**Hand-over after the visit to the university robot team**

They play in a humanoid soccer league and need a small soccer humanoid robot of their own: two legs, two arms, a head with a camera. The students must be able to repair it. They will take two a year, spares included.

What they need:

- League size class: 400 to 900 mm tall, standing upright.
- Under 5 kg, because one student carries it on and off the pitch.
- It walks, turns and kicks on carpet, and gets up by itself after falling on its face. It will fall often, and the camera must not be what hits the floor first.
- It sees a 130 mm ball lying at its toes.
- Each hand holds 0.2 kg, half a ball, with the arm stretched out.
- 25 minutes of play on one charge, at a mean draw of 60 W.
- Their chargers are for four-cell lithium packs, 14.8 V nominal. The pack is changed at the touchline without tools.
- In the lab it runs from their 18 V bench supply. Pack and supply may be plugged in together, and neither may feed the other.
- A handler can cut the motors by hand while the computer keeps running.
- Sports halls, up to 35 °C.

Money: they have 9,000 euros per robot for all parts, bought ones included. Labour is the students' own.

Who makes it: a small sheet-metal workshop. There is no budget for moulds or dies, and the one milling machine is free for only a few small pieces per robot. The students assemble with hand keys on a bench.

They are not asking for covers or a finished look. They want to see the joints and get at them.

**Design reasoning**

The two hard numbers are 900 mm and 5 kg. Joint motors will be about half of the mass, so I settle those first.

Walking and turning need six axes a leg: three at the hip, a knee and two at the ankle. The trunk gets roll and pitch at the waist, so it can lean over the standing leg and help in getting up. An arm gets four. The upright one in the shoulder lets a hand reach under the chest, because shoulder roll alone brings it only 10° inward. The neck pans and tilts. That makes 24 axes.

## Standing on one leg

I plan on 4.1 kg, with legs of about 0.77 kg each. On one leg, the hip roll carries 2.56 kg at 58.5 mm (half the hip spacing) and the free leg at 117 mm, together 2.4 N m. Leaning the trunk 15° over that leg should bring it to about 1.4.

With the knee bent 30°, thigh (150) and shank (188) put it 43 mm off the line from hip to ankle. With 3.7 kg above it, that is 1.6 N m.

Two bus servos suit, each with gears, driver and encoder inside:

| | Mass | Lasting | Stall |
|---|---|---|---|
| MX-28 | 72 g | 0.6 N m | 3.1 N m |
| MX-64 | 126 g | 1.4 N m | 7.3 N m |

Large ones everywhere would add 22 × 54 g = 1.2 kg. The robot would then weigh 5.3 kg before any bracket grows, and it would strain the price. Small ones everywhere would cook the knees: a leg carries half the time, so 1.6 N m is 1.1 as a root mean square. I put large servos in both knees and the waist roll, and small ones in the other 22 places.

The other axes compare as follows:

- **Hip roll:** 1.4 to 2.4 N m is under stall but far over 0.6. With the trunk leant over, a large servo would carry a walk there, but with nothing in hand for a long stand on one leg. It would also enlarge every hip block. The small one I drew allows walking in short spells only: 1.4 N m is 1.0 as a root mean square, too much for 25 minutes of play. Before release both hip rolls must get the large one, for 2 × 54 = 108 g more and with hip blocks, yokes and feeds worked out anew.
- **Hip pitch:** it passes 0.6 once the 3.5 kg above it sits 18 mm off the axis.
- **Ankles:** 0.6 N m holds the 40 N weight 15 mm off the axis, and stall holds it 77 mm off.
- **Waist roll:** I estimate 1.9 N m at 30°. Springs take 0.55 of it, which leaves 1.35, too near 1.4 for an estimate: the trunk must be weighed before release.
- **Waist pitch:** two small servos side by side give 1.2 lasting and 6.2 at stall. Their horn faces are 81 mm apart and carry the trunk on two cheeks.
- **Shoulder:** 0.2 kg at 325 mm is 0.64 N m, and about 0.9 with the arm's own weight.
- **Elbow:** the same load needs 0.46 N m, the forearm's own weight included.
- **Yaw axes and neck:** they lift next to nothing.

Most bending joints run between the servo's horn and an idler on a ball bearing opposite. Yaw, shoulder pitch, elbow and neck pan hang on the horn alone.

## Two axes through one point

The obvious hip stacks one servo on the next. That is how I build the waist, where the two axes lie 49 mm apart. Stacking at hip and ankle too would add 98 mm, and my 840 mm would become 938. So the roll servo stands behind the pitch servo and their axes cross. A folded yoke takes the roll horn behind and an idler in front. The same yoke serves both hips and both ankles.

The two servos join through a roll plate and a coupling plate. Six screws clamp the roll plate to the roll servo's lugs and are to hold the torque by friction, 32 N each at stall, which the plastic lugs must prove in a test. Between the two plates there are only three, so two 3 mm spring pins 19 mm apart take it there: 3.1 / 0.019 = 163 N each at stall.

## Links from flat sheet

At two robots a year nothing pays for a tool. Milled links would swamp the one machine. Plastic plates of 2 GPa would have to be over three times as thick as aluminium to be as stiff. So the links are laser-cut 5052-H32, mostly 2 mm sheet with a 2 mm inside radius at the folds, and with relief slots where a fold stops partway along an edge. M2 threads cut in the sheet get five turns. Only six small 6061-T6 blocks per robot are milled, two each for thighs, shanks and arms.

In the legs, side plates are screwed to these blocks. Two spring sleeves a side locate each splice and carry the bending. The leg blocks' bushes have a 12 mm bore, which passes a bus plug measuring 11.7 across its corners.

The waist fork is 3 mm thick. The horn drives only one leg of it, so its 28 mm base twists under 7.3 N m at 93 MPa. In 2 mm it would be 205, beyond what this sheet bears in shear. But two screw holes abreast leave 23.6 mm of the base, where it is 112, past the shear yield of about 110: the base must get wider. The yokes and shoulder forks, 24 × 2 mm, reach 102 at 3.1 N m before their holes are counted, and must get thicker.

A foot is 175 × 120, with its long edges turned up for 116 mm from the heel. The inner edge is 34 mm from the ankle, which leaves 49 mm between the feet. The sole has a grid of holes, so the team can move the ankle once it has countersunk the new ones.

Twelve music-wire springs help at hips, knees and waist. The knee's are soft, 0.55 mm wire, so that they last. A pair gives only about 0.08 N m at 30°.

## A trunk that falls and opens

The trunk is a box of floor, front, back, shelf and deck, open at both sides. The deck carries both arms and the neck. A side fall bends it, so it is 3 mm 6061-T6. Two foam bumpers on the chest should land at least 7 mm before the head. They stand 38 mm apart, and the camera looks down between them.

The pack lies low, on foam, between a wall and a 13 mm lip, under two hook-and-loop straps. It comes out through the left side. At 2.2 Ah it holds 32.6 Wh, and 25 minutes at 60 W takes 25.

The pack swings from 13.2 to 16.8 V and the bench gives 18, while the servos want 14.8. Feeding them directly loses for that reason, and a buck-boost module holds their rail. Each source is to enter through a MOSFET working as an ideal diode; the board's MOSFETs and fuses aren't in the model yet. One switch is the main switch and the second cuts only the servos. Both look up from a ledge between the ears of the back plate.

With the motors cut the robot collapses, and on a loose strap it would swing against the handler. So a firm handle stands high on the back, where one hand holds the robot clear of its joints while the other works the switch. It is a strip of 2 mm sheet, 108 mm wide and 40 mm deep inside, with its lower edge folded so that it doesn't cut the fingers. If the robot is caught with three times its 40 N, the two lower screws pull about 95 N each. The head stays 50 mm above the handle, and the arms swing back past its sides. The controller keeps an arm from swinging back while its shoulder is turned more than 5° backward, and a folded forearm from reaching behind the back. With the motors cut it can do neither, so a limp arm may knock against the handle or the hand on it.

Twelve three-wire feeds, each with a 3 A slow fuse, run to the servos in free loops. Each lead is at least 14 mm longer than its way at the ends of its joints' travel.

## Putting it together

Servos and blocks are laid on the left leg plates and the right plates close them, so a knee or pitch servo can be reached by taking off one side. The arms close the same way. Then come the pelvis with its legs, and the trunk from the floor up. The back plate with its handle, and then the battery, go in last. The finished trunk slides onto the waist servo by its open fork, and the springs follow. Each lead is threaded and plugged as its servo goes in. All screws get thread lock.

## Against the visit note

- **400 to 900 mm:** met. 830 to the top of the head, about 840 to the highest cable loop.
- **Under 5 kg:** met by estimate at 4.1, or 4.2 and some bracket weight with large hip roll servos, to be weighed.
- **Walk, turn, kick, get up:** walking through 25 minutes of play is missed with the small hip roll servos. The rest is to be tested, also whether hip pitch and waist pitch stay cool enough that long.
- **Camera not first to the floor:** 7 mm by layout, to be tested.
- **Ball at the toes:** I estimate at most 8% hidden, to be tested.
- **0.2 kg per hand, arm out:** the lifting torque is there for short holds only, since the shoulder is above its lasting torque. How long must a hold last? Long ones need large servos at shoulder pitch and roll. Whether two flat hands grip a ball is to be tested.
- **25 minutes at 60 W:** the pack's rating leaves about 7.6 Wh for losses and for the charge still in it when the low-voltage warning sounds; to be tested.
- **Four-cell pack, changed without tools:** met, with two hook-and-loop straps and a plug. Do their chargers fit its 7-pin charge socket?
- **18 V bench supply, no back-feeding:** planned; the circuit must be drawn before release, then tested.
- **Motors cut, computer on:** provided for by the second switch, to be tested with that circuit.
- **35 °C:** to be tested.
- **9,000 euros:** not costed, which must be done before release, and the large hip roll servos add to it. Small servos, untooled sheet and shared yokes serve it.
- **Few milled pieces:** met, with six blocks.
- **Assembly with hand keys:** met for the screws, missed for the clinch nuts, spring pins and bushes, which must be pressed in, and for the power board, which is soldered. The workshop must press in the nuts and bushes and drill open the tapped holes of four roll idlers, and a board maker solder the board; would the team take a hand clamp to the pins, since these join plates that meet only at assembly?
- **Repair by students, joints in view:** no covers are in the way; repair is to be tested.

These weak spots stay open. Hip roll limits walking to short spells, and hip pitch and waist pitch also work above their lasting torque, as does a bent knee in a long stand on one leg. Their loads over a game must be worked out, and servos or stance changed to suit. Each leg hangs on its yaw horn without a thrust bearing, and needs one unless the servo's own is shown to bear the load. Hip and waist springs would tire if every step used their full stroke, so their life must be worked out for the real gait. There are no end stops, so the controller must limit the travel; the shoulders must get stops that keep a limp arm off the handler's hand. There are no brakes either, so the robot collapses when the motors are cut and a handler must hold it by its handle. Can the team work that way? A fall on the back lands on that handle and may bend it, which is to be tested. The model still has the small hip roll servos. I also count on M2.5 nuts in the servo lugs, and will try a screw before cutting sheet.

design.py (build123d, millimetres) builds the pieces and their assembly, and ends with product, the parts list, where each made piece names the folder of its shop programs. Part 1 of 3:

FILE: design.py
"""GOAL, a 24-axis soccer humanoid of aluminium sheet and bus servos.

Each link has the frame of the standing robot: X forward, Y left, Z up, its origin on the joint that carries it."""
import math
from collections import defaultdict, namedtuple

from build123d import *


# ---------------------------------------------------------------- sheet and holes
SHEET, THIN, THICK = 2, 1.5, 3
RADIUS = {THIN: 1.5, SHEET: 2, THICK: 4}  # inside a fold
CLEAR = {2: 2.2, 2.5: 2.7, 3: 3.4}  # clearance holes, ISO 273
PITCH = {2: 0.4, 2.5: 0.45, 3: 0.5}
FORK_PLAY = 0.3  # a folded fork is this much wider than what it takes, and its screws draw it shut
BOSS_PLAY = 0.2  # a hole round a horn's boss
RELIEF = 2  # slot at the end of a fold
LIP = 11  # a plain flange, over the outside
HOOK_HOLE = 2.5
LOCKED = ", thread lock"  # every screw goes in with medium thread lock

# ---------------------------------------------------------------- servos: axis along z, horn at +z, tail toward -y
Servo = namedtuple("Servo", "name screw head tail body_tail body_half width_half depth_half lug lug_t side_x side_y end_x end_y horn_d horn_face circle boss socket_y")
MX28 = Servo("MX28", 2, 12, 38.6, 32.8, 12, 17.8, 17.75, 14.5, 3, 15, (4.5, -12.5, -29.5), 8.5, -35.8, 22, 21, 16, 8, -23)  # Dynamixel MX-28 case and HN07 horn
MX64 = Servo("MX64", 2.5, 13, 48.1, 42, 14.3, 20.1, 20.5, 17, 3.5, 17.3, (7, -15, -37), 11, -45.3, 28, 23, 22, 10, -27)  # Dynamixel MX-64 case and HN05 horn
LUG_SCREW = 2.5  # the captive nuts in the lugs of both cases are M2.5; a servo's own screw size is that of its horn and idler
HORN_T, IDLER_T, HORN_GAP, BOSS_H = 3.4, 3, 0.35, 2
CASE_PLAY = 0.2  # a plate keeps this far from the raised middle of a case
HUB_D, HUB_CAP_D, HUB_CAP_T = 5, 7.4, 0.8
HUB_L = HORN_GAP + HORN_T + BOSS_H + 0.1 + HUB_CAP_T
PLUG_W, PLUG_H, PLUG_L, PLUG_SUNK, PLUG_PITCH, SOCKET_Z = 10, 6, 6, 2.5, 2.5, -4  # Molex SPOX 5264, three pins
PLUG_GRIP = 0.04  # a plug is this much thicker than its socket
RING_ALL, RING_HALF, RING_CORNERS, RING_CROSS = range(0, 360, 45), range(180, 361, 45), range(45, 360, 90), range(0, 360, 90)

# ---------------------------------------------------------------- skeleton
HIP_SPAN, THIGH, SHANK = 117, 150, 188
WAIST_ROLL_Z, WAIST_PITCH_X, TORSO_Z = 95, 5, 35
UPPER_ARM, FOREARM = 122, 208
SHOULDER_X, SHOULDER_SPAN, NECK_X = -14, 125, -4

# ---------------------------------------------------------------- hip and ankle blocks
YOKE_W, YOKE_H, YOKE_REAR, YOKE_FRONT = 24, 30, -20.5, 25.5
ACCESS_HOLE = 3.6  # for the key, in line with four screws of the roll horn; its short arm reaches the other four in the open yoke
ROLL_SERVO_X = YOKE_REAR - MX28.horn_face
ROLL_PLATE_X = ROLL_SERVO_X + MX28.lug
COUPLING_X = ROLL_PLATE_X + SHEET
COUPLING_TOP, COUPLING_LOW, COUPLING_REAR, COUPLING_CORNER = 48, 9, -18, 3
COUPLING_PIN_SPAN, COUPLING_PIN_Z = 19, 43.5  # two spring pins ISO 13337 through roll plate and coupling plate, with a screw between them
CRADLE_H, CRADLE_LOW_H, CRADLE_EDGE = 23.2, 20.7, 3.5
CLINCH_HOLE = 4.2
WASHER_D, WASHER_T = 7, 0.5  # ISO 7089 M3: under the idler's hub, it keeps the yoke clear of the idler frame
IDLER_FRAME_H = CRADLE_H - WASHER_T

# ---------------------------------------------------------------- legs
LEG_W, KNEE_W, PAST_AXIS = 24.5, 35, 3.2
BLOCK_X, BLOCK_H, BLOCK_BORE, BLOCK_R, BLOCK_CHAMFER = 18, 12, 14, 1, 0.3
BUSH_BORE, BUSH_L, BUSH_FLANGE, BUSH_GRIP = 12, 12, (20, 1), 0.1  # flanged bush 12 x 14 x 12 in an H7 bore: a bus plug passes it
BLOCK_PITCH, SLIT_L = (11, 6), 2.5
SLEEVE_D, SLEEVE_WALL, SLEEVE_SLOT, SLEEVE_IN, SLEEVE_SUNK = 3, 0.3, 0.36, 2, 0.2  # spring pins ISO 13337 round two screws of each splice, under their heads
TAP_DEPTH, DRILL_PAST = {"arm": 5, "leg": 7}, 1.2  # M2 in the blocks
THIGH_BLOCK_Z, SHANK_BLOCK_Z = -82, -83
THIGH_LIP_X, THIGH_LIP_END = 15.5, -98
KNEE_LIP = (-25, -74)
KNEE_HOOK_Z, KNEE_HOOK_Y = -56, 18
HIP_HOOK = (-7, -99.5)  # in a thigh plate
EYE_W, EYE_PITCH = 6, 10
FOOT_HEEL, FOOT_TOE, FOOT_INNER, FOOT_OUTER, FOOT_CORNER = 71, 104, 34, 86, 10
FOOT_RIM_H, FOOT_RIM_L = 8.8, 116
GRID_X, GRID_Y, GRID_COUNT, SCRIBE, SCRIBE_PAST = 17, 14.5, 5, 0.3, 8
YOKE_MID = (YOKE_REAR + YOKE_FRONT) / 2
SOLE_SCREWS = [(YOKE_MID + i * GRID_X, j * GRID_Y / 2) for i in (-1, 1) for j in (-1, 1)]
GRID_COLUMNS = [YOKE_MID + (i - 1) * GRID_X for i in range(GRID_COUNT)]
GRID_ROWS = [(1.5 - j) * GRID_Y for j in range(GRID_COUNT)]

# ---------------------------------------------------------------- pelvis and waist
YAW_SERVO_Z = YOKE_H + MX28.horn_face
PELVIS_Z = YAW_SERVO_Z - MX28.lug  # top of the pelvis plate
PELVIS_REAR, PELVIS_FRONT, PELVIS_HALF = -22, 12, HIP_SPAN / 2 - MX28.body_half - CASE_PLAY
PELVIS_TRIANGLE, PELVIS_HOLE, PELVIS_HOLE_AT = [(-11, -17), (2, 0), (-11, 17)], 13, (-6, 28)
SEAT_W, SEAT_SCREWS, SEAT_WINDOW = 28, [(8, -9), (8, 9)], (-4, 14, 20)
WING_Y, WING_LOW, WING_TAB, WING_HOOK = 28, 51, 15.5, (23, 77)
WAIST_FORK_W, WAIST_FORK_H = 28, 24
WAIST_PLATE_REAR, WAIST_PLATE_FRONT, WAIST_PLATE_HALF, WAIST_HOOKS = -29, 20, 37, [(-25.5, 25), (-25.5, 33.5)]
WAIST_SERVO_Y = 19.5
WAIST_CRADLE_SCREWS = [(x, y) for x in (4, -12) for y in (-9, 9)]
WAIST_PITCH_Z = WAIST_FORK_H + SHEET + CRADLE_H
CHEEK_Y, CHEEK_REAR, CHEEK_FRONT, CHEEK_FOOT = WAIST_SERVO_Y + MX28.horn_face, -38, 5, 19
CHEEK_SCREWS = [(-31, 53), (-2, 53)]

# ---------------------------------------------------------------- torso: z = 0 is the underside of its floor
TORSO_HALF, TORSO_BACK, TORSO_FRONT, FLANGE = 79, -62, 11, 14
DECK_Z, SHELF_Z = 184, 130  # their tops
EAR_INNER, EAR_OUTER, EAR_SLOPE_Z, NOTCH_HALF, NOTCH_Z = 49, 70, 156, 33, 155
OVAL, OVAL_AT = (58, 29), (38.5, 30)
SLOT_W, SLOT_Z, SLOT_Y = 13, (72, 125), (34, 63)
PANEL_WIDE, PANEL_NARROW, PANEL_Z = 32, 15, (86, 94, 102)
BACK_HOLE_PITCH, BACK_HOLE_ROWS = 34, {60: 5, 136: 5, 152: 3}
BACK_SCREW_X, BACK_SCREW_Y = -55, (17, 51, 70)
EAR_HOLES, FLOOR_HOLES = [(53, 157), (70, 151)], [(-6, 71), (2, 71), (-9, 49), (BACK_SCREW_X, 61)]  # spare
RIB_INNER, RIB_OUTER, RIB_LOW, RIB_H, RIB_CORNER = 37, 64, 153, 11, 4  # an angle on each ear of the back plate
RIB_SCREWS, PARKED_SCREW = [(53, 171), (43, 157)], (70, 166)  # the third screw of an ear is a spare, parked in its thread
SHELF_SCREW_Y, SHELF_REAR_Z, SHELF_FRONT_Z = 48, 137, 122.5
FRONT_SCREW_Y, FRONT_SCREW_Z = (20, 54, 72), -5.5
FLOOR_CABLE_AT, SHELF_CABLE_AT = (-37.5, 26), (-20, 57)
SHELF_WINDOW, SHELF_WINDOW_X, SHELF_WAIST = (27, 80), -38, (48, 16)
TONGUE_INNER, TONGUE_OUTER, TONGUE_LIP = 18, 34, 9.5
DECK_HALF, DECK_NOTCH_X, DECK_CORNER = 80, -44, 15
EAR_SCREWS, TONGUE_SCREWS = [(-54, 54), (-54, 65)], [(6, 22.5), (6, 30)]
FRONT_WINDOW, FRONT_WINDOW_Z = (64, 36), 70
# Two bumpers on the chest land 7 mm or more before the head in a forward fall; the camera looks down between them at a ball before either toe
BUMPER_T, BUMPER_GAP, BUMPER_Z, BUMPER_L, BUMPER_R = 20, 38, (89, 135), (38, 46), 5  # heights and lengths at its lower and upper edge

# ---------------------------------------------------------------- arms and head
HORN_FORK_W, HORN_FORK_H = 24, 23
SHOULDER_Z = DECK_Z + MX28.lug - MX28.horn_face - CRADLE_LOW_H
SHOULDER_OUT = MX28.horn_face + HORN_FORK_H
ARM_W, ARM_BLOCK_Z, ARM_BLOCK_H, ARM_BLOCK_BORE, ARM_SCREW_X = 24, -45, 8, 10, 6
FOREARM_ROOT_W, FOREARM_TIP_W, FOREARM_TIP_R = 26, 39, 13
PAN_SERVO_Z = DECK_Z + MX28.lug
TILT_Z = PAN_SERVO_Z + MX28.horn_face + HORN_FORK_H
CAMERA_CRADLE_Z, CAMERA_UP, CAMERA_PLATE, CAMERA_LIFT = 17, 4, 34, 4
CAMERA_BOARD, CAMERA_HOLES, LENS_D, LENS_L = 32, (28, 28), 10, 10  # board camera 32 x 32 with a short M8 lens
GUARD_W, GUARD_GAP, GUARD_PROUD, CAMERA_LEAD_Y = 14, 35, 2, 9.5  # two cheeks stand beside the lens and proud of it, outside its view

# ---------------------------------------------------------------- electrics
BOARD_T, BOARD_CORNER, BOARD_Z = 1.6, 3, 82
COMPUTER, COMPUTER_HOLES, COMPUTER_LIFT = (94, 70), (86, 62), 8
PORT_Z, NETWORK_Y, USB_Y, JACK_Y = BOARD_T + 7, 7, (-10.5, 4.5, 19.5), -22.5  # the computer's sockets: RJ45 on the left, the others on the right
RADIO_L = 22  # the WLAN stick looks out of the torso's open side
POWER_BOARD, POWER_HOLES, POWER_LIFT = (132, 76), (102, 66), 30
INNER_X, OUTER_X, CORNER_Y, ROW_PITCH = 46.5, 59.5, 32.5, 7.2  # sockets and fuses stand in rows beside the controller, the feeds' fuses at the torso's open sides
ROWS = [(n - 3.5) * ROW_PITCH for n in range(8)]
FEEDS = {name: (s * INNER_X, y) for s, names in ((-1, ["left knee", "left ankle", "left hip", "head", "left arm", "left shoulder"]),
                                                 (1, ["right knee", "right ankle", "right hip", "waist", "right arm", "right shoulder"])) for name, y in zip(names, ROWS[2:])}
BOARD_SOCKETS = {  # by kind of plug
    "Bus": {**FEEDS, "controller bus": (INNER_X, ROWS[1])},
    "Battery": {"battery": (-OUTER_X, ROWS[0]), "bench": (-OUTER_X, ROWS[1])},
    "Pair": {"controller supply": (OUTER_X, ROWS[0]), "main switch": (-OUTER_X, CORNER_Y), "servo switch": (OUTER_X, CORNER_Y)},
    "Computer": {"5 V": (OUTER_X, -CORNER_Y)},
}
CONVERTER, CONVERTER_AT, CONVERTER_PINS, CONVERTER_HOLE = (34, 36.8, 12.7), (8, -17), (27.94, 15.24), 1.9  # buck-boost module, DOSA wide sixteenth brick
CONTROLLER, CONTROLLER_HOLES, CONTROLLER_LIFT = (80, 75), (72, 66), 20
CONTROLLER_BUS, CONTROLLER_SUPPLY, CONTROLLER_USB_Y = [(x, -31) for x in (-24, -12, 0, 12, 24)], (24, -16), 15
BUTTON_PITCH, BUTTON_H = 10, 19.5  # the controller's buttons end in the wide part of the back's opening, just under its face
SOCKET_H, XT30, XT30_PITCH = 5.9, (10.2, 5.2), 5  # Molex SPOX 5267; AMASS XT30
RJ45, USB_A, USB_MINI, JACK_D = (11.8, 8, 14), (12, 4.5, 9), (7, 3, 5), 5.5  # width, height and depth of the sockets
GRIP_L = 12
BOARD_HOLE, XT30_HOLE, STANDOFF_AF = 3.2, 1.8, 5.5
STANDOFF_THREAD = {COMPUTER_LIFT: 4, CONTROLLER_LIFT: 10, POWER_LIFT: 8}
BATTERY, BATTERY_Z, PAD_T = (110, 34, 33), 24, 2
CHARGE_SOCKET = (6, 20, 7)  # JST XH, 7 pins, in the pack's end: the taps of its cells and its thermistor, for the charger
TRAY_PLAY, TRAY_WALL, TRAY_LIP, TRAY_SCREWS = 0.5, 37, 13, (92, 22)  # the pack lies between a wall and a lip, and is lifted over the lip to change it
END_PAD_T = 3
STRAP_W, STRAP_T, STRAP_Y = 12, 1.2, 30
FLOOR_PAD, FLOOR_PAD_X, FLOOR_PAD_PITCH, FLOOR_PAD_HOLE = (32, 24), -9, 49, 7.5  # the pack stands on three pads, between which its straps pass
FLOOR_PAD_T = BATTERY_Z - BATTERY[1] / 2 - SHEET
SWITCH_L, SWITCH_W, SWITCH_RIM, SWITCH_CUT_L, SWITCH_CUT_W, SWITCH_DEPTH, SWITCH_TILT = 21, 15, 2, 19.2, 13, 12.5, 10
SWITCH_PANEL, SWITCH_TAB_T, SWITCH_TAB_W, SWITCH_TAB_L, SWITCH_TAB_PITCH = (0.8, 2.5), 0.8, 4.8, 7.5, 7
SWITCH_X, SWITCH_Y = -45.5, {"main switch": 12, "servo switch": -12}  # they look up between the ears of the back plate, where no arm and no fall reaches
SWITCH_LEDGE = (25, 50)
RECEPTACLE = (4.4, 7.4, 17)  # fully insulated, for a 4.8 tab
TIE_W, TIE_T, TIE_HEAD, TIE_WEB, TIE_ROOM, TIE_AT = 2.5, 1, (4.7, 5, 3.6), 6, 3, (70, 78)
GROMMET_HOLE, GROMMET_BORE, GROMMET_OD, GROMMET_FLANGE = 16, 12, 21, 2

# ---------------------------------------------------------------- what hangs on the torso
BENCH_PLUG, BENCH_PLUG_AT, BENCH_PLUG_SLANT, CRIMP_DEPTH = (13, 9, 27), (3, 88, 92), 45, 4  # Tamiya power plug; its wires end inside it
HANDLE_HALF, HANDLE_OUT, HANDLE_FOOT, HANDLE_Z, HANDLE_LIP, HANDLE_SCREW_Z = 56, 42, 42, (121, 147), 90, 126  # under the ribs of the ears; its feet stand between the slots
TETHER_END, TETHER_HEADING = (-171, -128), -20

# ---------------------------------------------------------------- springs
SPRING_D = 7.5
SPRING_WIRE = {"Hip": 0.5, "Knee": 0.55, "Inner": 0.8, "Outer": 0.7}  # music wire; a thicker one would tire in the knee springs' hooks, and take a set in hip and outer waist springs
SPRING_FREE = {"Hip": 37, "Knee": 41, "Inner": 28, "Outer": 30.5}  # over the hooks: each still pulls where its joint brings them closest
SPRING_TENSION = {"Knee": 0.4}  # initial tension in N, wound into the coil
SPRING_OFF, SPRING_OFF_SLANTED = 4.3, 6  # a coil stands this far off the plate that its hook goes through

LEFT, RIGHT = 1, -1
SIDE = {LEFT: "left", RIGHT: "right"}
PELVIS_AT, PELVIS_HEADING, PELVIS_ROLL = (42, 203, 46), 24, -13
POSE = {
    "left hip yaw": -77.1, "left hip roll": 0.1, "left hip pitch": 33, "left knee": -6.3, "left ankle pitch": 21.1, "left ankle roll": 89.9,
    "right hip yaw": -78.1, "right hip roll": 4.2, "right hip pitch": 18.8, "right knee": -6.3, "right ankle pitch": 11.9, "right ankle roll": 85.7,
    "waist roll": -10, "waist pitch": -11.5, "neck pan": -14, "neck tilt": 14,
    "left shoulder yaw": -78, "left shoulder pitch": -90, "left shoulder roll": -2, "left elbow": -86,
    "right shoulder yaw": -38, "right shoulder pitch": -2, "right shoulder roll": 1, "right elbow": -159,
}
RANGES = {  # of the left side; about X and Z the right side's are mirrored
    "hip yaw": (-90, 90), "hip roll": (-55, 90), "hip pitch": (-110, 45), "knee": (-10, 130), "ankle pitch": (-70, 70), "ankle roll": (-90, 90),
    "waist roll": (-30, 30), "waist pitch": (-30, 60), "neck pan": (-120, 120), "neck tilt": (-30, 70),
    "shoulder yaw": (-90, 40), "shoulder pitch": (-150, 150), "shoulder roll": (-10, 110), "elbow": (-170, 0),
}
SIDE_GLANCE = (30, 55)  # panned further than the first, the controller tilts the head no further down than the second: the shoulders stand there

X, Y, Z, ORIGIN = Vector(1, 0, 0), Vector(0, 1, 0), Vector(0, 0, 1), Vector(0, 0, 0)
ON_FLOOR, HANGING = (Align.CENTER, Align.CENTER, Align.MIN), (Align.CENTER, Align.CENTER, Align.MAX)


# ================================================================ patterns and sections
def ring(servo, angles):
    """Places on a horn's screw circle."""
    return [(servo.circle / 2 * math.cos(math.radians(a)), servo.circle / 2 * math.sin(math.radians(a))) for a in angles]


def both(points):
    """The points, and their mirror images across x = 0."""
    return [(s * x, y) for x, y in points for s in (-1, 1)]


def across(points):
    """The points, and their mirror images across y = 0."""
    return [(x, s * y) for x, y in points for s in (-1, 1)]


def grid(size):
    return across(both([(size[0] / 2, size[1] / 2)]))


def symmetric(half):
    """An outline from its half on +x."""
    return [*half, *[(-x, y) for x, y in reversed(half)]]


def lug_holes(servo):
    return both([(servo.side_x, y) for y in servo.side_y] + [(servo.end_x, servo.end_y)])


def channel(plane, gap, height, t=SHEET):
    """Section of a U: the outside of its base on the plane's x axis, legs toward +y."""
    r = RADIUS[t]
    with BuildSketch(plane) as section:
        RectangleRounded(gap + 2 * t, 3 * height, r + t, align=(Align.CENTER, Align.MIN))
        with Locations((0, t)):
            RectangleRounded(gap, 3 * height, r, align=(Align.CENTER, Align.MIN), mode=Mode.SUBTRACT)
        Rectangle(2 * gap, height, align=(Align.CENTER, Align.MIN), mode=Mode.INTERSECT)
    return section.sketch


def flange(root, out, up, height, t=SHEET):
    """Section of a fold and its leg. root: where the fold starts, on its outer face; out: along the sheet; up: along the leg."""
    r = RADIUS[t]
    with BuildSketch(Plane(root, x_dir=out, z_dir=out.cross(up))) as section:
        with Locations((0, r + t)):
            Circle(r + t)
            Circle(r, mode=Mode.SUBTRACT)
            Rectangle(r + t, r + t, align=(Align.MIN, Align.MAX), mode=Mode.INTERSECT)
        if height > r + t:
            with Locations((r, r + t)):
                Rectangle(t, height - r - t, align=(Align.MIN, Align.MIN))
    return section.sketch


def notch(servo, way):
    """An open seat for a horn's boss at the origin, its mouth toward y = way."""
    d = servo.boss + BOSS_PLAY
    with BuildSketch() as seat:
        with Locations((0, way * d / 2)):
            SlotCenterToCenter(d, d, rotation=90)
    return seat.sketch


FOLD = RADIUS[SHEET] + SHEET  # what a fold takes of the outside size


# ================================================================ bought pieces
def servo_case(s):
    seat = s.horn_face - HORN_T - HORN_GAP
    with BuildPart() as case:
        with BuildSketch():
            with Locations((0, (s.head - s.body_tail) / 2)):
                RectangleRounded(2 * s.body_half, s.head + s.body_tail, 2.5)
        extrude(amount=s.depth_half, both=True)
        chamfer(case.faces().filter_by(Axis.Z).edges(), 0.5)
        with BuildSketch(Plane.XY.offset(-s.lug), Plane.XY.offset(s.lug - s.lug_t)):  # lug rails with their captive nuts
            Polygon(*symmetric([(s.body_half - 3, s.head - 0.5), (s.width_half - 3, s.head - 0.5), (s.width_half, s.head - 4.5), (s.width_half, 5 - s.tail), (s.width_half - 5, -s.tail)])[::-1], align=None)
            with Locations(lug_holes(s)):
                Circle(LUG_SCREW / 2, mode=Mode.SUBTRACT)
        extrude(amount=s.lug_t)
        with BuildSketch(Plane.XY.offset(-6), Plane.XY.offset(7)):  # seams of the three shells
            Rectangle(4 * s.tail, 4 * s.tail)
            with Locations((0, (s.head - s.body_tail) / 2)):
                RectangleRounded(2 * s.body_half - 0.6, s.head + s.body_tail - 0.6, 2.2, mode=Mode.SUBTRACT)
        extrude(amount=0.4, mode=Mode.SUBTRACT)
        with BuildSketch(Plane.XY.offset(seat), Plane.XY.offset(-seat - 2)):  # seats of horn and idler
            Circle(s.horn_d / 2 + 0.3)
        extrude(amount=2, mode=Mode.SUBTRACT)
        with Locations((0, 0, seat)):
            Hole(s.boss / 2 + 0.05, 8)
        with Locations(Plane.XY.offset(-seat)):
            Cylinder(1.5, 5, align=ON_FLOOR, mode=Mode.SUBTRACT)
        with Locations([(x, y, SOCKET_Z) for x, y in both([(s.body_half, s.socket_y)])]):  # bus sockets
            Box(2 * PLUG_SUNK, PLUG_W, PLUG_H - PLUG_GRIP, mode=Mode.SUBTRACT)
        with Locations((0, -s.body_tail * 0.68, s.depth_half)):  # recess of the type plate
            Box(s.body_half * 1.5, 7, 0.6, mode=Mode.SUBTRACT)
        with Locations([(x, y, -s.depth_half) for x, y in both([(s.body_half - 3, 3 - s.body_tail)])]):  # heads of the case screws, in their wells
            Cylinder(2.1, 2.4, mode=Mode.SUBTRACT)
            with Locations((0, 0, 0.2)):
                Cylinder(1.7, 1, align=ON_FLOOR)
                Box(2, 0.5, 1.2, mode=Mode.SUBTRACT)
                Box(0.5, 2, 1.2, mode=Mode.SUBTRACT)
        with Locations(Plane.XZ.offset(s.body_tail) * Pos(0, 1)):  # round window between the vents
            Cylinder(2.8, 0.8, mode=Mode.SUBTRACT)
        with Locations([(x, y, 1) for x, y in both([(4, -s.body_tail)])]):  # vents
            Box(1.5, 2, 9, mode=Mode.SUBTRACT)
    return case.part


def servo_horn(s):
    with BuildPart() as horn:
        with BuildSketch(Plane.XY.offset(s.horn_face - HORN_T)):
            Circle(s.horn_d / 2)
            with Locations(ring(s, RING_ALL)):
                Circle(s.screw / 2, mode=Mode.SUBTRACT)
        extrude(amount=HORN_T)
        with Locations((0, 0, s.horn_face + BOSS_H)):
            Cylinder(s.boss / 2, 13, align=HANGING)
            chamfer(horn.faces().sort_by(Axis.Z)[-1].edges(), 0.4)
            Cylinder(s.screw + 0.3, 0.9, align=ON_FLOOR)  # head of the centre screw
        with BuildSketch(Plane.XY.offset(s.horn_face + BOSS_H)):
            RegularPolygon(1.15, 6)
        extrude(amount=1, mode=Mode.SUBTRACT)
    return horn.part


def idler_disc(s, hole):
    with BuildPart() as disc:
        with BuildSketch():
            Circle(s.horn_d / 2)
            with Locations(ring(s, RING_ALL)):
                Circle(hole / 2, mode=Mode.SUBTRACT)
        extrude(amount=-IDLER_T)
        with Locations((0, 0, -HORN_T)):
            Cylinder(s.boss / 2, HORN_T + BOSS_H, align=ON_FLOOR)
        chamfer(disc.faces().sort_by(Axis.Z)[-1].edges(), 0.4)
        Hole(HUB_D / 2 + 0.025)
    return disc.part


def make_idler_hub():
    with BuildPart() as hub:
        Cylinder(HUB_D / 2, HUB_L, align=ON_FLOOR)
        with Locations((0, 0, HUB_L - HUB_CAP_T)):
            Cylinder(HUB_CAP_D / 2, HUB_CAP_T, align=ON_FLOOR)
        Hole(BOARD_HOLE / 2)
    return hub.part


def crimp_plug(pins):
    with BuildPart() as plug:
        Box(PLUG_H, PLUG_W + (pins - 3) * PLUG_PITCH, PLUG_L, align=ON_FLOOR)
        with Locations((PLUG_H / 2, 0, PLUG_L - 1.2)):  # windows of the contacts' latches
            with GridLocations(0, PLUG_PITCH, 1, pins):
                Box(1, 1.2, 1.6, mode=Mode.SUBTRACT)
    return plug.part


def make_receptacle():
    """Its mouth on z = 0."""
    with BuildPart() as receptacle:
        Box(*RECEPTACLE, align=ON_FLOOR)
        fillet(receptacle.edges().filter_by(Axis.Z), 1)
        Box(SWITCH_TAB_T - PLUG_GRIP, SWITCH_TAB_W, SWITCH_TAB_L, align=ON_FLOOR, mode=Mode.SUBTRACT)
    return receptacle.part


def sleeve(length):
    """ISO 13337, standing on z = 0."""
    with BuildPart() as pin:
        Cylinder(SLEEVE_D / 2, length, align=ON_FLOOR)
        chamfer(pin.edges().filter_by(GeomType.CIRCLE), SLEEVE_WALL / 2)
        Hole(SLEEVE_D / 2 - SLEEVE_WALL)
        Box(SLEEVE_SLOT, SLEEVE_D, length, align=(Align.CENTER, Align.MAX, Align.MIN), mode=Mode.SUBTRACT)
    return pin.part


def cap_screw(d, length):
    """ISO 4762."""
    head, key = {2: (3.8, 1.5), 2.5: (4.5, 2)}[d]
    with BuildPart() as screw:
        Cylinder(head / 2, d, align=ON_FLOOR)
        chamfer(screw.faces().sort_by(Axis.Z)[-1].edges(), d / 10)
        Cylinder(d / 2, length, align=HANGING)
        with BuildSketch(Plane.XY.offset(d)):
            RegularPolygon(key / 2, 6, major_radius=False)
        extrude(amount=-0.55 * d, mode=Mode.SUBTRACT)
    return screw.part


def button_screw(d, length):
    """ISO 7380, and the trade's M2 of the same form."""
    head, height, key = {2: (3.5, 1.3, 1.3), 3: (5.7, 1.65, 2)}[d]
    rim, crown = (head / 2, 0.25), (0.4 * d, height)
    with BuildPart() as screw:
        with BuildSketch(Plane.XZ):
            with BuildLine():
                Polyline(crown, (0, height), (0, -length), (d / 2, -length), (d / 2, 0), (head / 2, 0), rim)
                RadiusArc(rim, crown, -d)
            make_face()
        revolve(axis=Axis.Z)
        with BuildSketch(Plane.XY.offset(height)):
            RegularPolygon(key / 2, 6, major_radius=False)
        extrude(amount=-d / 3, mode=Mode.SUBTRACT)
    return screw.part


SINK_D, SINK_H = 4.48, 1.24  # head of ISO 10642, M2


def make_sole_screw():
    with BuildPart() as screw:
        Cone(1, SINK_D / 2, SINK_H, align=HANGING)
        Cylinder(1, 2 * SHEET, align=HANGING)
        with BuildSketch():
            RegularPolygon(0.65, 6, major_radius=False)
        extrude(amount=-0.9, mode=Mode.SUBTRACT)
    return screw.part


def make_clinch_nut():
    with BuildPart() as nut:
        Cylinder(3.15, 1.5, align=ON_FLOOR)
        Cylinder(CLINCH_HOLE / 2, 0.9, align=HANGING)
        Hole(1.5)
    return nut.part


def make_washer():
    with BuildPart() as washer:
        Cylinder(WASHER_D / 2, WASHER_T, align=ON_FLOOR)
        Hole(BOARD_HOLE / 2)
    return washer.part


def standoff(length):
    depth = STANDOFF_THREAD[length]
    with BuildPart() as post:
        Cylinder(0.59 * STANDOFF_AF, length, align=ON_FLOOR)
        chamfer(post.edges().filter_by(GeomType.CIRCLE), 0.08 * STANDOFF_AF)
        with BuildSketch():
            RegularPolygon(STANDOFF_AF / 2, 6, major_radius=False, rotation=30)
        extrude(amount=length, mode=Mode.INTERSECT)
        with Locations((0, 0, 0), (0, 0, length - depth)):
            Cylinder(1.5, depth, align=ON_FLOOR, mode=Mode.SUBTRACT)
    return post.part


def make_grommet():
    with BuildPart() as grommet:
        with Locations((0, 0, GROMMET_FLANGE / 2), (0, 0, -SHEET - GROMMET_FLANGE / 2)):
            Cylinder(GROMMET_OD / 2, GROMMET_FLANGE)
        fillet(grommet.edges(), 0.4 * GROMMET_FLANGE)
        with Locations((0, 0, -SHEET / 2)):
            Cylinder(GROMMET_HOLE / 2, SHEET)
            Cylinder(GROMMET_BORE / 2, SHEET + 2 * GROMMET_FLANGE, mode=Mode.SUBTRACT)
        fillet(grommet.edges().filter_by(GeomType.CIRCLE).filter_by(lambda e: abs(e.radius - GROMMET_BORE / 2) < 0.01), 0.2 * GROMMET_FLANGE)
    return grommet.part


def make_cable_bush():
    with BuildPart() as bush:
        Cylinder(BUSH_FLANGE[0] / 2, BUSH_FLANGE[1], align=ON_FLOOR)
        Cylinder((BLOCK_BORE + BUSH_GRIP) / 2, BUSH_L - BUSH_FLANGE[1], align=HANGING)
        chamfer(bush.faces().sort_by(Axis.Z)[0].edges(), 0.4)
        Hole(BUSH_BORE / 2)
        chamfer(bush.edges().filter_by(GeomType.CIRCLE).sort_by(SortBy.RADIUS)[:2], 0.3)
    return bush.part


def make_cable_tie():
    """Drawn tight round the bench lead and the web between two slots of the front plate, whose inner face is z = 0."""
    with BuildPart() as tie:
        with BuildSketch(Plane.YZ):
            with Locations((0, (TIE_ROOM - SHEET) / 2)):
                RectangleRounded(TIE_WEB + 2 * TIE_T, TIE_ROOM + SHEET + 2 * TIE_T, TIE_T)
                Rectangle(TIE_WEB, TIE_ROOM + SHEET, mode=Mode.SUBTRACT)
        extrude(amount=TIE_W / 2, both=True)
        with Locations((0, TIE_WEB / 2 + TIE_T / 2, TIE_ROOM)):
            Box(*TIE_HEAD, align=ON_FLOOR)
    return tie.part


def bare_board(size, *patterns):
    with BuildSketch() as outline:
        RectangleRounded(*size, BOARD_CORNER)
        with Locations([p for pattern in patterns for p in grid(pattern)]):
            Circle(BOARD_HOLE / 2, mode=Mode.SUBTRACT)
    return outline.sketch


def port(board, s, y, z):
    """The mouth of a socket in a board's left (-1) or right (1) edge: z outward, y along the edge."""
    return Plane((s * board[0] / 2, y, z), x_dir=Z, z_dir=X * s).location


NETWORK_PORT, JACK_PORT = port(COMPUTER, -1, NETWORK_Y, PORT_Z), port(COMPUTER, 1, JACK_Y, PORT_Z)
USB_PORTS, CONTROLLER_PORT = [port(COMPUTER, 1, y, PORT_Z) for y in USB_Y], port(CONTROLLER, 1, CONTROLLER_USB_Y, BOARD_T + 2)


def make_computer():
    with BuildPart() as computer:
        extrude(bare_board(COMPUTER, COMPUTER_HOLES), amount=BOARD_T)
        for place, (w, h, depth) in [(NETWORK_PORT, RJ45), *[(place, USB_A) for place in USB_PORTS]]:
            with Locations(place):
                Box(2 * (PORT_Z - BOARD_T), w + 3, depth + 7, align=HANGING)
                Box(h, w, depth, align=HANGING, mode=Mode.SUBTRACT)
        with Locations(JACK_PORT):
            Box(2 * (PORT_Z - BOARD_T), 9, 14, align=HANGING)
            Cylinder(JACK_D / 2, 9, align=HANGING, mode=Mode.SUBTRACT)
        with Locations((0, 0, BOARD_T)):  # heat sink
            Box(40, 40, 3, align=ON_FLOOR)
            with GridLocations(4.8, 0, 9, 1):
                Box(1.6, 40, 12, align=ON_FLOOR)
    return computer.part


def moulded_plug(shell, grip=GRIP_L):
    w, h, depth = shell
    with BuildPart() as plug:
        Box(h + 2.5, w + 2.5, grip, align=ON_FLOOR)
        fillet(plug.edges().filter_by(Axis.Z), 1.5)
        chamfer(plug.faces().sort_by(Axis.Z)[-1].edges(), 0.8)
        Box(h + PLUG_GRIP, w, depth, align=HANGING)
    return plug.part


def make_barrel_plug():
    with BuildPart() as plug:
        Cone(4.5, 3.5, GRIP_L, align=ON_FLOOR)
        Cylinder((JACK_D + PLUG_GRIP) / 2, 9, align=HANGING)
    return plug.part


def crimp_socket(pins):
    width = PLUG_W + (pins - 3) * PLUG_PITCH
    with BuildPart() as socket:
        Box(PLUG_H + 1, width + 1, SOCKET_H, align=ON_FLOOR)
        with Locations((0, 0, SOCKET_H)):
            Box(PLUG_H - PLUG_GRIP, width, PLUG_SUNK, align=HANGING, mode=Mode.SUBTRACT)
    return socket.part


def xt30_outline(inset):
    """Square at one pole and round at the other, so that it goes in one way only."""
    with BuildSketch() as outline:
        Rectangle(XT30[1] - 2 * inset, XT30[0] - 2 * inset)
        fillet(vertices().group_by(Axis.Y)[0], 1.6)
    return outline.sketch


def make_battery_socket():
    with BuildPart() as socket:
        extrude(xt30_outline(0), amount=10)
        with BuildSketch(Plane.XY.offset(10)):
            add(xt30_outline(0.6))
        extrude(amount=-6, mode=Mode.SUBTRACT)
    return socket.part


def make_battery_plug():
    with BuildPart() as plug:
        extrude(xt30_outline(0), amount=6)
        extrude(xt30_outline(0.6 - PLUG_GRIP / 2), amount=-6)
    return plug.part


def make_bench_plug():
    w, h, length = BENCH_PLUG
    with BuildPart() as plug:
        Box(h, w, length, align=HANGING)
        fillet(plug.edges().filter_by(Axis.Z), 1)
        with Locations((0, -w / 4, -length)):  # keyed shrouds of the two poles
            Box(5.2, 5.2, 12, align=ON_FLOOR, mode=Mode.SUBTRACT)
        with Locations((0, w / 4, -length)):
            Cylinder(2.6, 12, align=ON_FLOOR, mode=Mode.SUBTRACT)
        with Locations((h / 2, 0, 6 - length)):  # catch
            Box(3, 3, 4)
    return plug.part


def make_converter():
    """An open board on its pins, with its coil on top."""
    length, width, height = CONVERTER
    with BuildPart() as converter:
        Box(length - 3, width / 2, 3, align=ON_FLOOR)
        with Locations((0, 0, 3)):
            Box(length, width, BOARD_T, align=ON_FLOOR)
            Box(width / 2, width / 2, height - 3, align=ON_FLOOR)
    return converter.part


def make_controller():
    with BuildPart() as controller:
        extrude(bare_board(CONTROLLER, CONTROLLER_HOLES), amount=BOARD_T)
        with Locations((0, 0, BOARD_T)):
            Box(12, 12, 1.5, align=ON_FLOOR)  # processor
            with Locations((-18, -8), (-18, 2)):  # gyroscope and accelerometer
                Box(5, 5, 1.2, align=ON_FLOOR)
            with Locations([(n * BUTTON_PITCH, sum(PANEL_Z[:2]) / 2 - BOARD_Z) for n in (-1, 0, 1)]):
                Box(6, 6, 4, align=ON_FLOOR)
                Cylinder(1.7, BUTTON_H, align=ON_FLOOR)
            with Locations(CONTROLLER_BUS):
                add(crimp_socket(3), rotation=(0, 0, 90))
            with Locations(CONTROLLER_SUPPLY):  # its battery input
                add(crimp_socket(2), rotation=(0, 0, 90))
        with Locations(CONTROLLER_PORT):
            Box(4, USB_MINI[0] + 1, 9, align=HANGING)
            Box(USB_MINI[1], USB_MINI[0], USB_MINI[2], align=HANGING, mode=Mode.SUBTRACT)
    return controller.part


def make_battery():
    with BuildPart() as battery:
        Box(*BATTERY, align=ON_FLOOR)
        fillet(battery.edges().filter_by(Axis.X), 2)
        with Locations(Plane((-BATTERY[0] / 2, 0, BATTERY[2] - CHARGE_SOCKET[0]), x_dir=Z, z_dir=-X)):
            Box(*CHARGE_SOCKET, align=HANGING, mode=Mode.SUBTRACT)
    return battery.part


def make_battery_strap():
    height, depth = BATTERY[1], BATTERY[2] + PAD_T + 2 * SHEET
    with BuildPart() as strap:
        with BuildSketch(Plane.YZ):
            with Locations((0, BATTERY[2] - depth / 2)):
                RectangleRounded(height + 2 * STRAP_T, depth + 2 * STRAP_T, STRAP_T)
                Rectangle(height, depth, mode=Mode.SUBTRACT)
        extrude(amount=STRAP_W / 2, both=True)
    return strap.part


def make_switch_housing():
    with BuildPart() as housing:
        Box(SWITCH_L, SWITCH_W, SWITCH_RIM, align=ON_FLOOR)
        fillet(housing.edges().filter_by(Axis.Z), 1)
        chamfer(housing.faces().sort_by(Axis.Z)[-1].edges(), 0.5)
        Box(SWITCH_CUT_L - 0.3, SWITCH_CUT_W - 0.3, SWITCH_DEPTH, align=HANGING)
        with BuildSketch(Plane.XZ):  # snap wedges at both ends
            end = SWITCH_CUT_L / 2 - 0.2
            Polygon((end, -SWITCH_PANEL[0]), (end + 0.75, -SWITCH_PANEL[1] - 0.4), (end, -SWITCH_DEPTH * 0.65), align=None)
            mirror(about=Plane.YZ)
        extrude(amount=SWITCH_CUT_W * 0.22, both=True)
        with Locations((0, 0, -2.5 - SWITCH_L / 10)):  # well for the rocker
            Box(SWITCH_CUT_L - 2.3, SWITCH_CUT_W - 1.7, SWITCH_L, align=ON_FLOOR, mode=Mode.SUBTRACT)
        with Locations(Location((0, 0, SWITCH_RIM / 2), (90, 0, 0))):  # the rocker's pivots snap in here
            Cylinder(0.65, SWITCH_CUT_W - 0.8, mode=Mode.SUBTRACT)
        with Locations([(x, 0, -SWITCH_DEPTH) for x in (0, SWITCH_TAB_PITCH)]):
            Box(SWITCH_TAB_T, SWITCH_TAB_W, SWITCH_TAB_L, align=HANGING)
        with Locations([Location((x, 0, -SWITCH_DEPTH - SWITCH_TAB_L * 0.6), (0, 90, 0)) for x in (0, SWITCH_TAB_PITCH)]):
            Cylinder(SWITCH_TAB_W / 7, 2, mode=Mode.SUBTRACT)
    return housing.part


def make_switch_rocker():
    r, slope, top = SWITCH_CUT_L / 2 - 1.3, math.tan(math.radians(SWITCH_TILT)), SWITCH_RIM / 2 + 0.3
    with BuildPart() as level:
        with BuildSketch(Plane.XZ):
            Circle(r)
            Polygon((0, top), (r, top + r * slope), (r, -2), (-r, -2), (-r, top + r * slope), align=None, mode=Mode.INTERSECT)
        extrude(amount=SWITCH_CUT_W / 2 - 1, both=True)
        Cylinder(0.6, SWITCH_CUT_W - 0.9, rotation=(90, 0, 0))
        with BuildSketch(Plane(Location((0.55 * r, 0, top + 0.55 * r * slope), (0, -SWITCH_TILT, 0)))):  # on
            Rectangle(r * 0.4, 0.6)
        with BuildSketch(Plane(Location((-0.55 * r, 0, top + 0.55 * r * slope), (0, SWITCH_TILT, 0)))):  # off
            Circle(r * 0.2)
            Circle(r * 0.2 - 0.5, mode=Mode.SUBTRACT)
        extrude(amount=-0.2, mode=Mode.SUBTRACT)
    with BuildPart() as rocker:
        with Locations(Location((0, 0, SWITCH_RIM / 2), (0, -SWITCH_TILT, 0))):
            add(level.part)
    return rocker.part


def make_camera():
    with BuildPart() as camera:
        with BuildSketch():
            RectangleRounded(CAMERA_BOARD, CAMERA_BOARD, 1)
            with Locations(grid(CAMERA_HOLES)):
                Circle(CLEAR[2] / 2, mode=Mode.SUBTRACT)
        extrude(amount=BOARD_T)
        with Locations((0, 0, BOARD_T)):
            Box(LENS_D + 2, LENS_D + 2, 4, align=ON_FLOOR)
            Cylinder(LENS_D / 2, LENS_L, align=ON_FLOOR)
        with Locations((0, 0, BOARD_T + LENS_L)):
            Hole(LENS_D / 2 - 1.5, 1.5)
        with Locations((CAMERA_BOARD / 2, CAMERA_LEAD_Y, 0)):  # where its lead comes in, above a cheek
            Box(5, 4, CAMERA_LIFT - 0.5, align=(Align.MAX, Align.CENTER, Align.MAX))
    return camera.part


def make_camera_spacer():
    with BuildPart() as spacer:
        Cylinder(2, CAMERA_LIFT, align=ON_FLOOR)
        Hole(CLEAR[2] / 2)
    return spacer.part


# ================================================================ hip and ankle
def make_yoke():
    """Carries a block about its roll axis, X: the rear leg on the roll horn, the front leg under the idler."""
    with BuildPart() as yoke:
        section = channel(Plane((YOKE_MID, 0, -YOKE_H), X, -Y), YOKE_FRONT - YOKE_REAR - 2 * SHEET, YOKE_H + YOKE_W / 2)
        extrude(section, amount=YOKE_W / 2, both=True)
        with BuildSketch(Plane.YZ):
            Circle(YOKE_W / 2)
            Rectangle(YOKE_W, YOKE_H, align=(Align.CENTER, Align.MAX))
            Circle((MX28.boss + BOSS_PLAY) / 2, mode=Mode.SUBTRACT)
        extrude(amount=YOKE_FRONT, both=True, mode=Mode.INTERSECT)
        with BuildSketch(Plane.YZ.offset(YOKE_REAR)):
            with Locations(ring(MX28, RING_ALL)):
                Circle(CLEAR[2] / 2)
        with BuildSketch(Plane.YZ.offset(YOKE_FRONT - SHEET)):
            with Locations(ring(MX28, RING_CORNERS)):
                Circle(ACCESS_HOLE / 2)
            with Locations(ring(MX28, RING_CROSS)):
                Circle(1)
        with BuildSketch(Plane.XY.offset(-YOKE_H)):  # for the yaw horn at the hip, and the sole screws at the ankle
            Circle((MX28.boss + BOSS_PLAY) / 2)
            with Locations(ring(MX28, RING_ALL)):
                Circle(CLEAR[2] / 2)
            with Locations(SOLE_SCREWS):
                Circle(1)
        extrude(amount=SHEET, mode=Mode.SUBTRACT)
    return yoke.part


ROLL_SIDE_SCREWS, ROLL_TAIL_SCREWS = both([(MX28.side_x, -y) for y in MX28.side_y[1:]]), both([(MX28.end_x, -MX28.end_y)])
COUPLING_SIDE_SCREWS = [(-MX28.side_x, -y) for y in MX28.side_y[1:]]
COUPLING_PINS, COUPLING_TOP_SCREW = both([(COUPLING_PIN_SPAN / 2, COUPLING_PIN_Z)]), (0, COUPLING_PIN_Z)
COUPLING_WEB_LOW = MX28.body_tail + CASE_PLAY

def make_roll_plate():
    """Straddles the roll servo's case, and is screwed to six of its lugs: their friction holds three times the stall torque."""
    case, half = MX28.body_half + CASE_PLAY, MX28.width_half
    with BuildPart() as plate:
        with BuildSketch(Plane.YZ.offset(ROLL_PLATE_X)):
            Polygon(*symmetric([(case, COUPLING_WEB_LOW), (case, COUPLING_LOW), (half, COUPLING_LOW), (half, COUPLING_TOP)]), align=None)
            chamfer(vertices().group_by(Axis.Y)[-1], COUPLING_CORNER)
            with Locations(ROLL_SIDE_SCREWS + ROLL_TAIL_SCREWS):
                Circle(CLEAR[LUG_SCREW] / 2, mode=Mode.SUBTRACT)
            with Locations(COUPLING_PINS):
                Circle(SLEEVE_D / 2, mode=Mode.SUBTRACT)
            with Locations(COUPLING_TOP_SCREW):
                Circle(LUG_SCREW / 2, mode=Mode.SUBTRACT)
        extrude(amount=SHEET)
    return plate.part


def make_coupling_plate():
    """A channel: its two flanges take the pitch servo, its web lies on the roll plate. The pins carry the roll torque, 163 N each at stall; the screws only clamp."""
    gap = 2 * MX28.lug + FORK_PLAY
    flat, root, front = gap / 2 - RADIUS[SHEET], COUPLING_X + FOLD, -MX28.body_half - CASE_PLAY
    with BuildPart() as plate:
        with BuildSketch(Plane.YZ.offset(COUPLING_X)):
            with Locations((0, COUPLING_WEB_LOW)):
                Rectangle(2 * flat, COUPLING_TOP - COUPLING_WEB_LOW, align=(Align.CENTER, Align.MIN))
            with Locations(*ROLL_TAIL_SCREWS, COUPLING_TOP_SCREW):
                Circle(CLEAR[LUG_SCREW] / 2, mode=Mode.SUBTRACT)
            with Locations(COUPLING_PINS):
                Circle(SLEEVE_D / 2, mode=Mode.SUBTRACT)
        extrude(amount=SHEET)
        for s in SIDE:
            extrude(flange((COUPLING_X, s * flat, COUPLING_WEB_LOW), Y * s, X, FOLD), amount=COUPLING_TOP - COUPLING_WEB_LOW, dir=Z)
        with BuildSketch(Plane.XZ.offset(gap / 2), Plane.XZ.offset(-gap / 2 - SHEET)):
            Polygon((root, COUPLING_TOP), (root, COUPLING_WEB_LOW), (COUPLING_REAR, COUPLING_WEB_LOW - COUPLING_CORNER), (COUPLING_REAR, COUPLING_LOW),
                    (front, COUPLING_LOW), (front, COUPLING_TOP - COUPLING_CORNER), (front - COUPLING_CORNER, COUPLING_TOP), align=None)
            with Locations(COUPLING_SIDE_SCREWS):
                Circle(CLEAR[LUG_SCREW] / 2, mode=Mode.SUBTRACT)
        extrude(amount=SHEET)
    return plate.part


def cradle(height, web_holes, t=THIN):
    """A channel over one side of an MX-28: x runs toward the servo's head, the web's outside lies on z = 0."""
    head, tail = MX28.side_y[0] + CRADLE_EDGE + 1, MX28.side_y[1] - CRADLE_EDGE
    with BuildPart() as part:
        extrude(channel(Plane.YZ.offset(tail), 2 * MX28.lug + FORK_PLAY, height - MX28.body_half - CASE_PLAY, t), amount=head - tail)
        with BuildSketch(Plane.XZ):
            with Locations([(y, height - MX28.side_x) for y in MX28.side_y[:2]]):
                Circle(CLEAR[LUG_SCREW] / 2)
        extrude(amount=MX28.lug + 2 * t, both=True, mode=Mode.SUBTRACT)
        with BuildSketch():
            for d, points in web_holes.items():
                with Locations(points):
                    Circle(d / 2)
        extrude(amount=t, mode=Mode.SUBTRACT)
    return part.part


def make_idler_frame():
    return cradle(IDLER_FRAME_H, {CLINCH_HOLE: [(0, 0)]})


def make_waist_cradle():
    return cradle(CRADLE_H, {2: WAIST_CRADLE_SCREWS}, SHEET)


def make_horn_cradle():
    return cradle(CRADLE_LOW_H, {MX28.boss + BOSS_PLAY: [(0, 0)], CLEAR[2]: ring(MX28, RING_CORNERS)})


# ================================================================ legs: side plates lie on XY, y up the leg, z outward
def block_screws(z):
    return [(x, z + y) for x, y in grid(BLOCK_PITCH)]


def block_sleeves(z):
    return both([(BLOCK_PITCH[0] / 2, z - BLOCK_PITCH[1] / 2)])


def splice_holes(z):
    """The two sleeves locate a plate on its block and carry the leg's bending; the screws only clamp."""
    with BuildSketch() as holes:
        with Locations(block_screws(z)):
            Circle(CLEAR[2] / 2)
        with Locations(block_sleeves(z)):
            Circle(SLEEVE_D / 2)
    return holes.sketch


def splice_slits(z):
    """In both edges of an outer plate; as wide as the sheet is thick."""
    with BuildSketch() as slits:
        with Locations(both([(LEG_W / 2, z)])):
            Rectangle(2 * SLIT_L, RELIEF)
    return slits.sketch


def make_hip_plate():
    with BuildPart() as plate:
        with BuildSketch():
            Circle(LEG_W / 2)
            Rectangle(LEG_W, BLOCK_H / 2 - THIGH_BLOCK_Z, align=(Align.CENTER, Align.MAX))
            Circle((MX28.boss + BOSS_PLAY) / 2, mode=Mode.SUBTRACT)
            with Locations(ring(MX28, RING_ALL)):
                Circle(CLEAR[2] / 2, mode=Mode.SUBTRACT)
            add([splice_holes(THIGH_BLOCK_Z), splice_slits(THIGH_BLOCK_Z)], mode=Mode.SUBTRACT)
        extrude(amount=SHEET)
    return plate.part


def make_thigh_shim():
    with BuildPart() as shim:
        with BuildSketch():
            RectangleRounded(BLOCK_X + 4, BLOCK_H, 1)
            add(splice_holes(0), mode=Mode.SUBTRACT)
        extrude(amount=SHEET)
    return shim.part


KNEE_SERVO_SCREWS = [(x, -THIGH - y) for x, y in both([(MX64.end_x, MX64.end_y)]) + [(-MX64.side_x, y) for y in MX64.side_y[1:]]]
KNEE_EYE_AT = (MX64.side_x, -THIGH - MX64.side_y[0])


def make_thigh_plate_right():
    """Holds the knee servo by its tail and its rear rail; the front edge is folded inward."""
    top, fold, case = THIGH_BLOCK_Z + BLOCK_H / 2, THIGH_LIP_X - FOLD, MX64.body_half + CASE_PLAY
    tail, low, rear = MX64.body_tail + CASE_PLAY - THIGH, -THIGH - MX64.side_y[1] - 3.5, -MX64.side_x - 3.2
    with BuildPart() as plate:
        with BuildSketch():
            Polygon((-LEG_W / 2, top), (-LEG_W / 2, tail + 6), (rear, tail + 6), (rear, low), (-case, low), (-case, tail), (case, tail), (case, THIGH_LIP_END - RELIEF),
                    (fold - 1, THIGH_LIP_END - RELIEF), (fold - 1, THIGH_LIP_END), (fold, THIGH_LIP_END), (fold, top), align=None)
            fillet(vertices().filter_by_position(Axis.X, rear - 1, rear + 1), 2)
            add(splice_holes(THIGH_BLOCK_Z), mode=Mode.SUBTRACT)
            with Locations(KNEE_SERVO_SCREWS):
                Circle(CLEAR[LUG_SCREW] / 2, mode=Mode.SUBTRACT)
            with Locations(HIP_HOOK):
                Circle(HOOK_HOLE / 2, mode=Mode.SUBTRACT)
        extrude(amount=SHEET)
        extrude(flange((fold, THIGH_LIP_END, SHEET), X, -Z, LIP), amount=top - THIGH_LIP_END, dir=Y)
    return plate.part


def make_thigh_plate_left():
    return mirror(make_thigh_plate_right(), about=Plane.YZ)


KNEE_PLATE_END = SHANK_BLOCK_Z - BLOCK_H / 2


def knee_edge(z):
    """The front edge of a knee plate at that height."""
    return KNEE_W / 2 + (LEG_W - KNEE_W) / 2 * (z - PAST_AXIS) / (KNEE_PLATE_END - PAST_AXIS)


def make_knee_plate_right():
    """The tapered upper half of the shank; the fold along its front edge takes a knee spring."""
    along = Vector(knee_edge(KNEE_LIP[1]) - knee_edge(KNEE_LIP[0]), KNEE_LIP[1] - KNEE_LIP[0]).normalized()
    out = Z.cross(along)
    start, end = (Vector(knee_edge(z), z) - out * (FOLD - 1) for z in KNEE_LIP)
    with BuildPart() as plate:
        with BuildSketch():
            Polygon(*symmetric([(LEG_W / 2, KNEE_PLATE_END), (KNEE_W / 2, PAST_AXIS)]), align=None)
            fillet(vertices().group_by(Axis.Y)[-1], 2)
            before, after = start - along * RELIEF, end + along * RELIEF
            Polygon(before - out, after - out, after + out * FOLD, before + out * FOLD, align=None, mode=Mode.SUBTRACT)
            Polygon(start - out * 2, end - out * 2, end, start, align=None)
            add(notch(MX64, 1), mode=Mode.SUBTRACT)
            with Locations(ring(MX64, RING_HALF)):
                Circle(CLEAR[2.5] / 2, mode=Mode.SUBTRACT)
            add([splice_holes(SHANK_BLOCK_Z), splice_slits(SHANK_BLOCK_Z)], mode=Mode.SUBTRACT)
        extrude(amount=SHEET)
        extrude(flange(start + Z * SHEET, out, -Z, LIP), amount=(end - start).length, dir=along)
        with Locations(Plane((knee_edge(KNEE_HOOK_Z), KNEE_HOOK_Z, KNEE_HOOK_Y - MX64.horn_face), z_dir=out)):
            Cylinder(HOOK_HOLE / 2, 3 * SHEET, mode=Mode.SUBTRACT)
    return plate.part


def make_knee_plate_left():
    return mirror(make_knee_plate_right(), about=Plane.YZ)


ANKLE_RING = [a - 180 for a in RING_HALF]


def make_ankle_plate():
    """The lower half of the shank, its origin on the ankle."""
    with BuildPart() as plate:
        with BuildSketch():
            with Locations((0, -PAST_AXIS)):
                Rectangle(LEG_W, SHANK + SHANK_BLOCK_Z + BLOCK_H / 2 + PAST_AXIS, align=(Align.CENTER, Align.MIN))
            fillet(vertices().group_by(Axis.Y)[0], 3)
            add(notch(MX28, -1), mode=Mode.SUBTRACT)
            with Locations(ring(MX28, ANKLE_RING)):
                Circle(CLEAR[2] / 2, mode=Mode.SUBTRACT)
            add(splice_holes(SHANK + SHANK_BLOCK_Z), mode=Mode.SUBTRACT)
        extrude(amount=SHEET)
    return plate.part


def tapped(plane, points, depth):
    """Blind M2 holes in a block, from that face inward."""
    with BuildPart() as holes:
        with Locations(plane):
            with Locations(points):
                Cylinder(1, depth, align=HANGING)
                Cylinder(0.8, depth + DRILL_PAST, align=HANGING)
    return holes.part


def leg_block(width):
    with BuildPart() as block:
        with BuildSketch():
            RectangleRounded(BLOCK_X, width, BLOCK_R)
            Circle(BLOCK_BORE / 2, mode=Mode.SUBTRACT)
        extrude(amount=BLOCK_H / 2, both=True)
        chamfer(block.faces().filter_by(Axis.Z).edges(), BLOCK_CHAMFER)
        for s in SIDE:
            add(tapped(Plane(Y * (s * width / 2), X, Y * s), block_screws(0), TAP_DEPTH["leg"]), mode=Mode.SUBTRACT)
            with Locations([Plane((x, s * width / 2, z), X, Y * s) for x, z in block_sleeves(0)]):
                Cylinder(SLEEVE_D / 2, SLEEVE_IN + SLEEVE_SUNK, align=HANGING, mode=Mode.SUBTRACT)
    return block.part


def make_thigh_block():
    return leg_block(2 * MX64.lug)


def make_shank_block():
    return leg_block(2 * MX28.horn_face)


def make_spring_eye():
    with BuildPart() as eye:
        with BuildSketch():
            with Locations((EYE_PITCH / 2, 0)):
                SlotCenterToCenter(EYE_PITCH, EYE_W)
            with Locations((0, 0), (EYE_PITCH, 0)):
                Circle(CLEAR[LUG_SCREW] / 2, mode=Mode.SUBTRACT)
        extrude(amount=SHEET)
    return eye.part


SCRIBE_LINES = ([((x, GRID_ROWS[0] + SCRIBE_PAST / 2), (x, GRID_ROWS[-1] - SCRIBE_PAST)) for x in GRID_COLUMNS]
                + [((GRID_COLUMNS[0] - SCRIBE_PAST, y), (GRID_COLUMNS[-1] + SCRIBE_PAST, y)) for y in GRID_ROWS])


def make_foot_right():
    """The sole on z = 0, under the ankle; the ankle can be moved to any four holes of the grid, once they are countersunk."""
    rim_end, inner, outer = FOOT_RIM_L - FOOT_HEEL, FOOT_INNER - FOLD, FOLD - FOOT_OUTER
    with BuildPart() as foot:
        with BuildSketch():
            with Locations((rim_end + RELIEF, -FOOT_OUTER)):
                Rectangle(FOOT_TOE - rim_end - RELIEF, FOOT_INNER + FOOT_OUTER, align=(Align.MIN, Align.MIN))
            chamfer(vertices().group_by(Axis.X)[-1], FOOT_CORNER)
            Polygon((-FOOT_HEEL, outer), (rim_end, outer), (rim_end, outer + 1), (rim_end + RELIEF, outer + 1), (rim_end + RELIEF, inner - 1), (rim_end, inner - 1),
                    (rim_end, inner), (-FOOT_HEEL, inner), align=None)
            with Locations([(x, y) for x in GRID_COLUMNS for y in GRID_ROWS]):
                Circle(CLEAR[2] / 2, mode=Mode.SUBTRACT)
        extrude(amount=SHEET)
        extrude(flange((-FOOT_HEEL, inner, 0), Y, Z, FOOT_RIM_H), amount=FOOT_RIM_L, dir=X)
        extrude(flange((-FOOT_HEEL, outer, 0), -Y, Z, FOOT_RIM_H), amount=FOOT_RIM_L, dir=X)
        with Locations(SOLE_SCREWS):
            Cone(SINK_D / 2, 1, SINK_H, align=ON_FLOOR, mode=Mode.SUBTRACT)
        with BuildSketch(Plane.XY.offset(SHEET)):
            for (x0, y0), (x1, y1) in SCRIBE_LINES:
                with Locations(((x0 + x1) / 2, (y0 + y1) / 2)):
                    Rectangle(max(abs(x1 - x0), SCRIBE), max(abs(y1 - y0), SCRIBE))
        extrude(amount=-SCRIBE, mode=Mode.SUBTRACT)
    return foot.part


def make_foot_left():
    return mirror(make_foot_right(), about=Plane.XZ)


# ================================================================ pelvis and waist
YAW_SERVO_SCREWS = [(x, HIP_SPAN / 2 - MX28.side_x) for x in MX28.side_y[:2]]
SEAT_SIDE_SCREWS = both([(MX64.end_x, WAIST_ROLL_Z + MX64.end_y)])
WING_SIDE_SCREWS = [(MX64.side_x, WAIST_ROLL_Z + y) for y in MX64.side_y[1:]]
WING_Z = YAW_SERVO_Z + MX28.lug  # underside of a wing's tab


def make_pelvis_plate():
    with BuildPart() as plate:
        with BuildSketch():
            with Locations(((PELVIS_REAR + PELVIS_FRONT) / 2, 0)):
                RectangleRounded(PELVIS_FRONT - PELVIS_REAR, 2 * PELVIS_HALF, 1.5)
            Polygon(*PELVIS_TRIANGLE, align=None, mode=Mode.SUBTRACT)
            with Locations(across([PELVIS_HOLE_AT])):
                Circle(PELVIS_HOLE / 2, mode=Mode.SUBTRACT)
            with Locations(across(YAW_SERVO_SCREWS)):
                Circle(CLEAR[LUG_SCREW] / 2, mode=Mode.SUBTRACT)
            with Locations(SEAT_SCREWS):
                Circle(CLEAR[2] / 2, mode=Mode.SUBTRACT)
        extrude(amount=SHEET)
    return plate.part
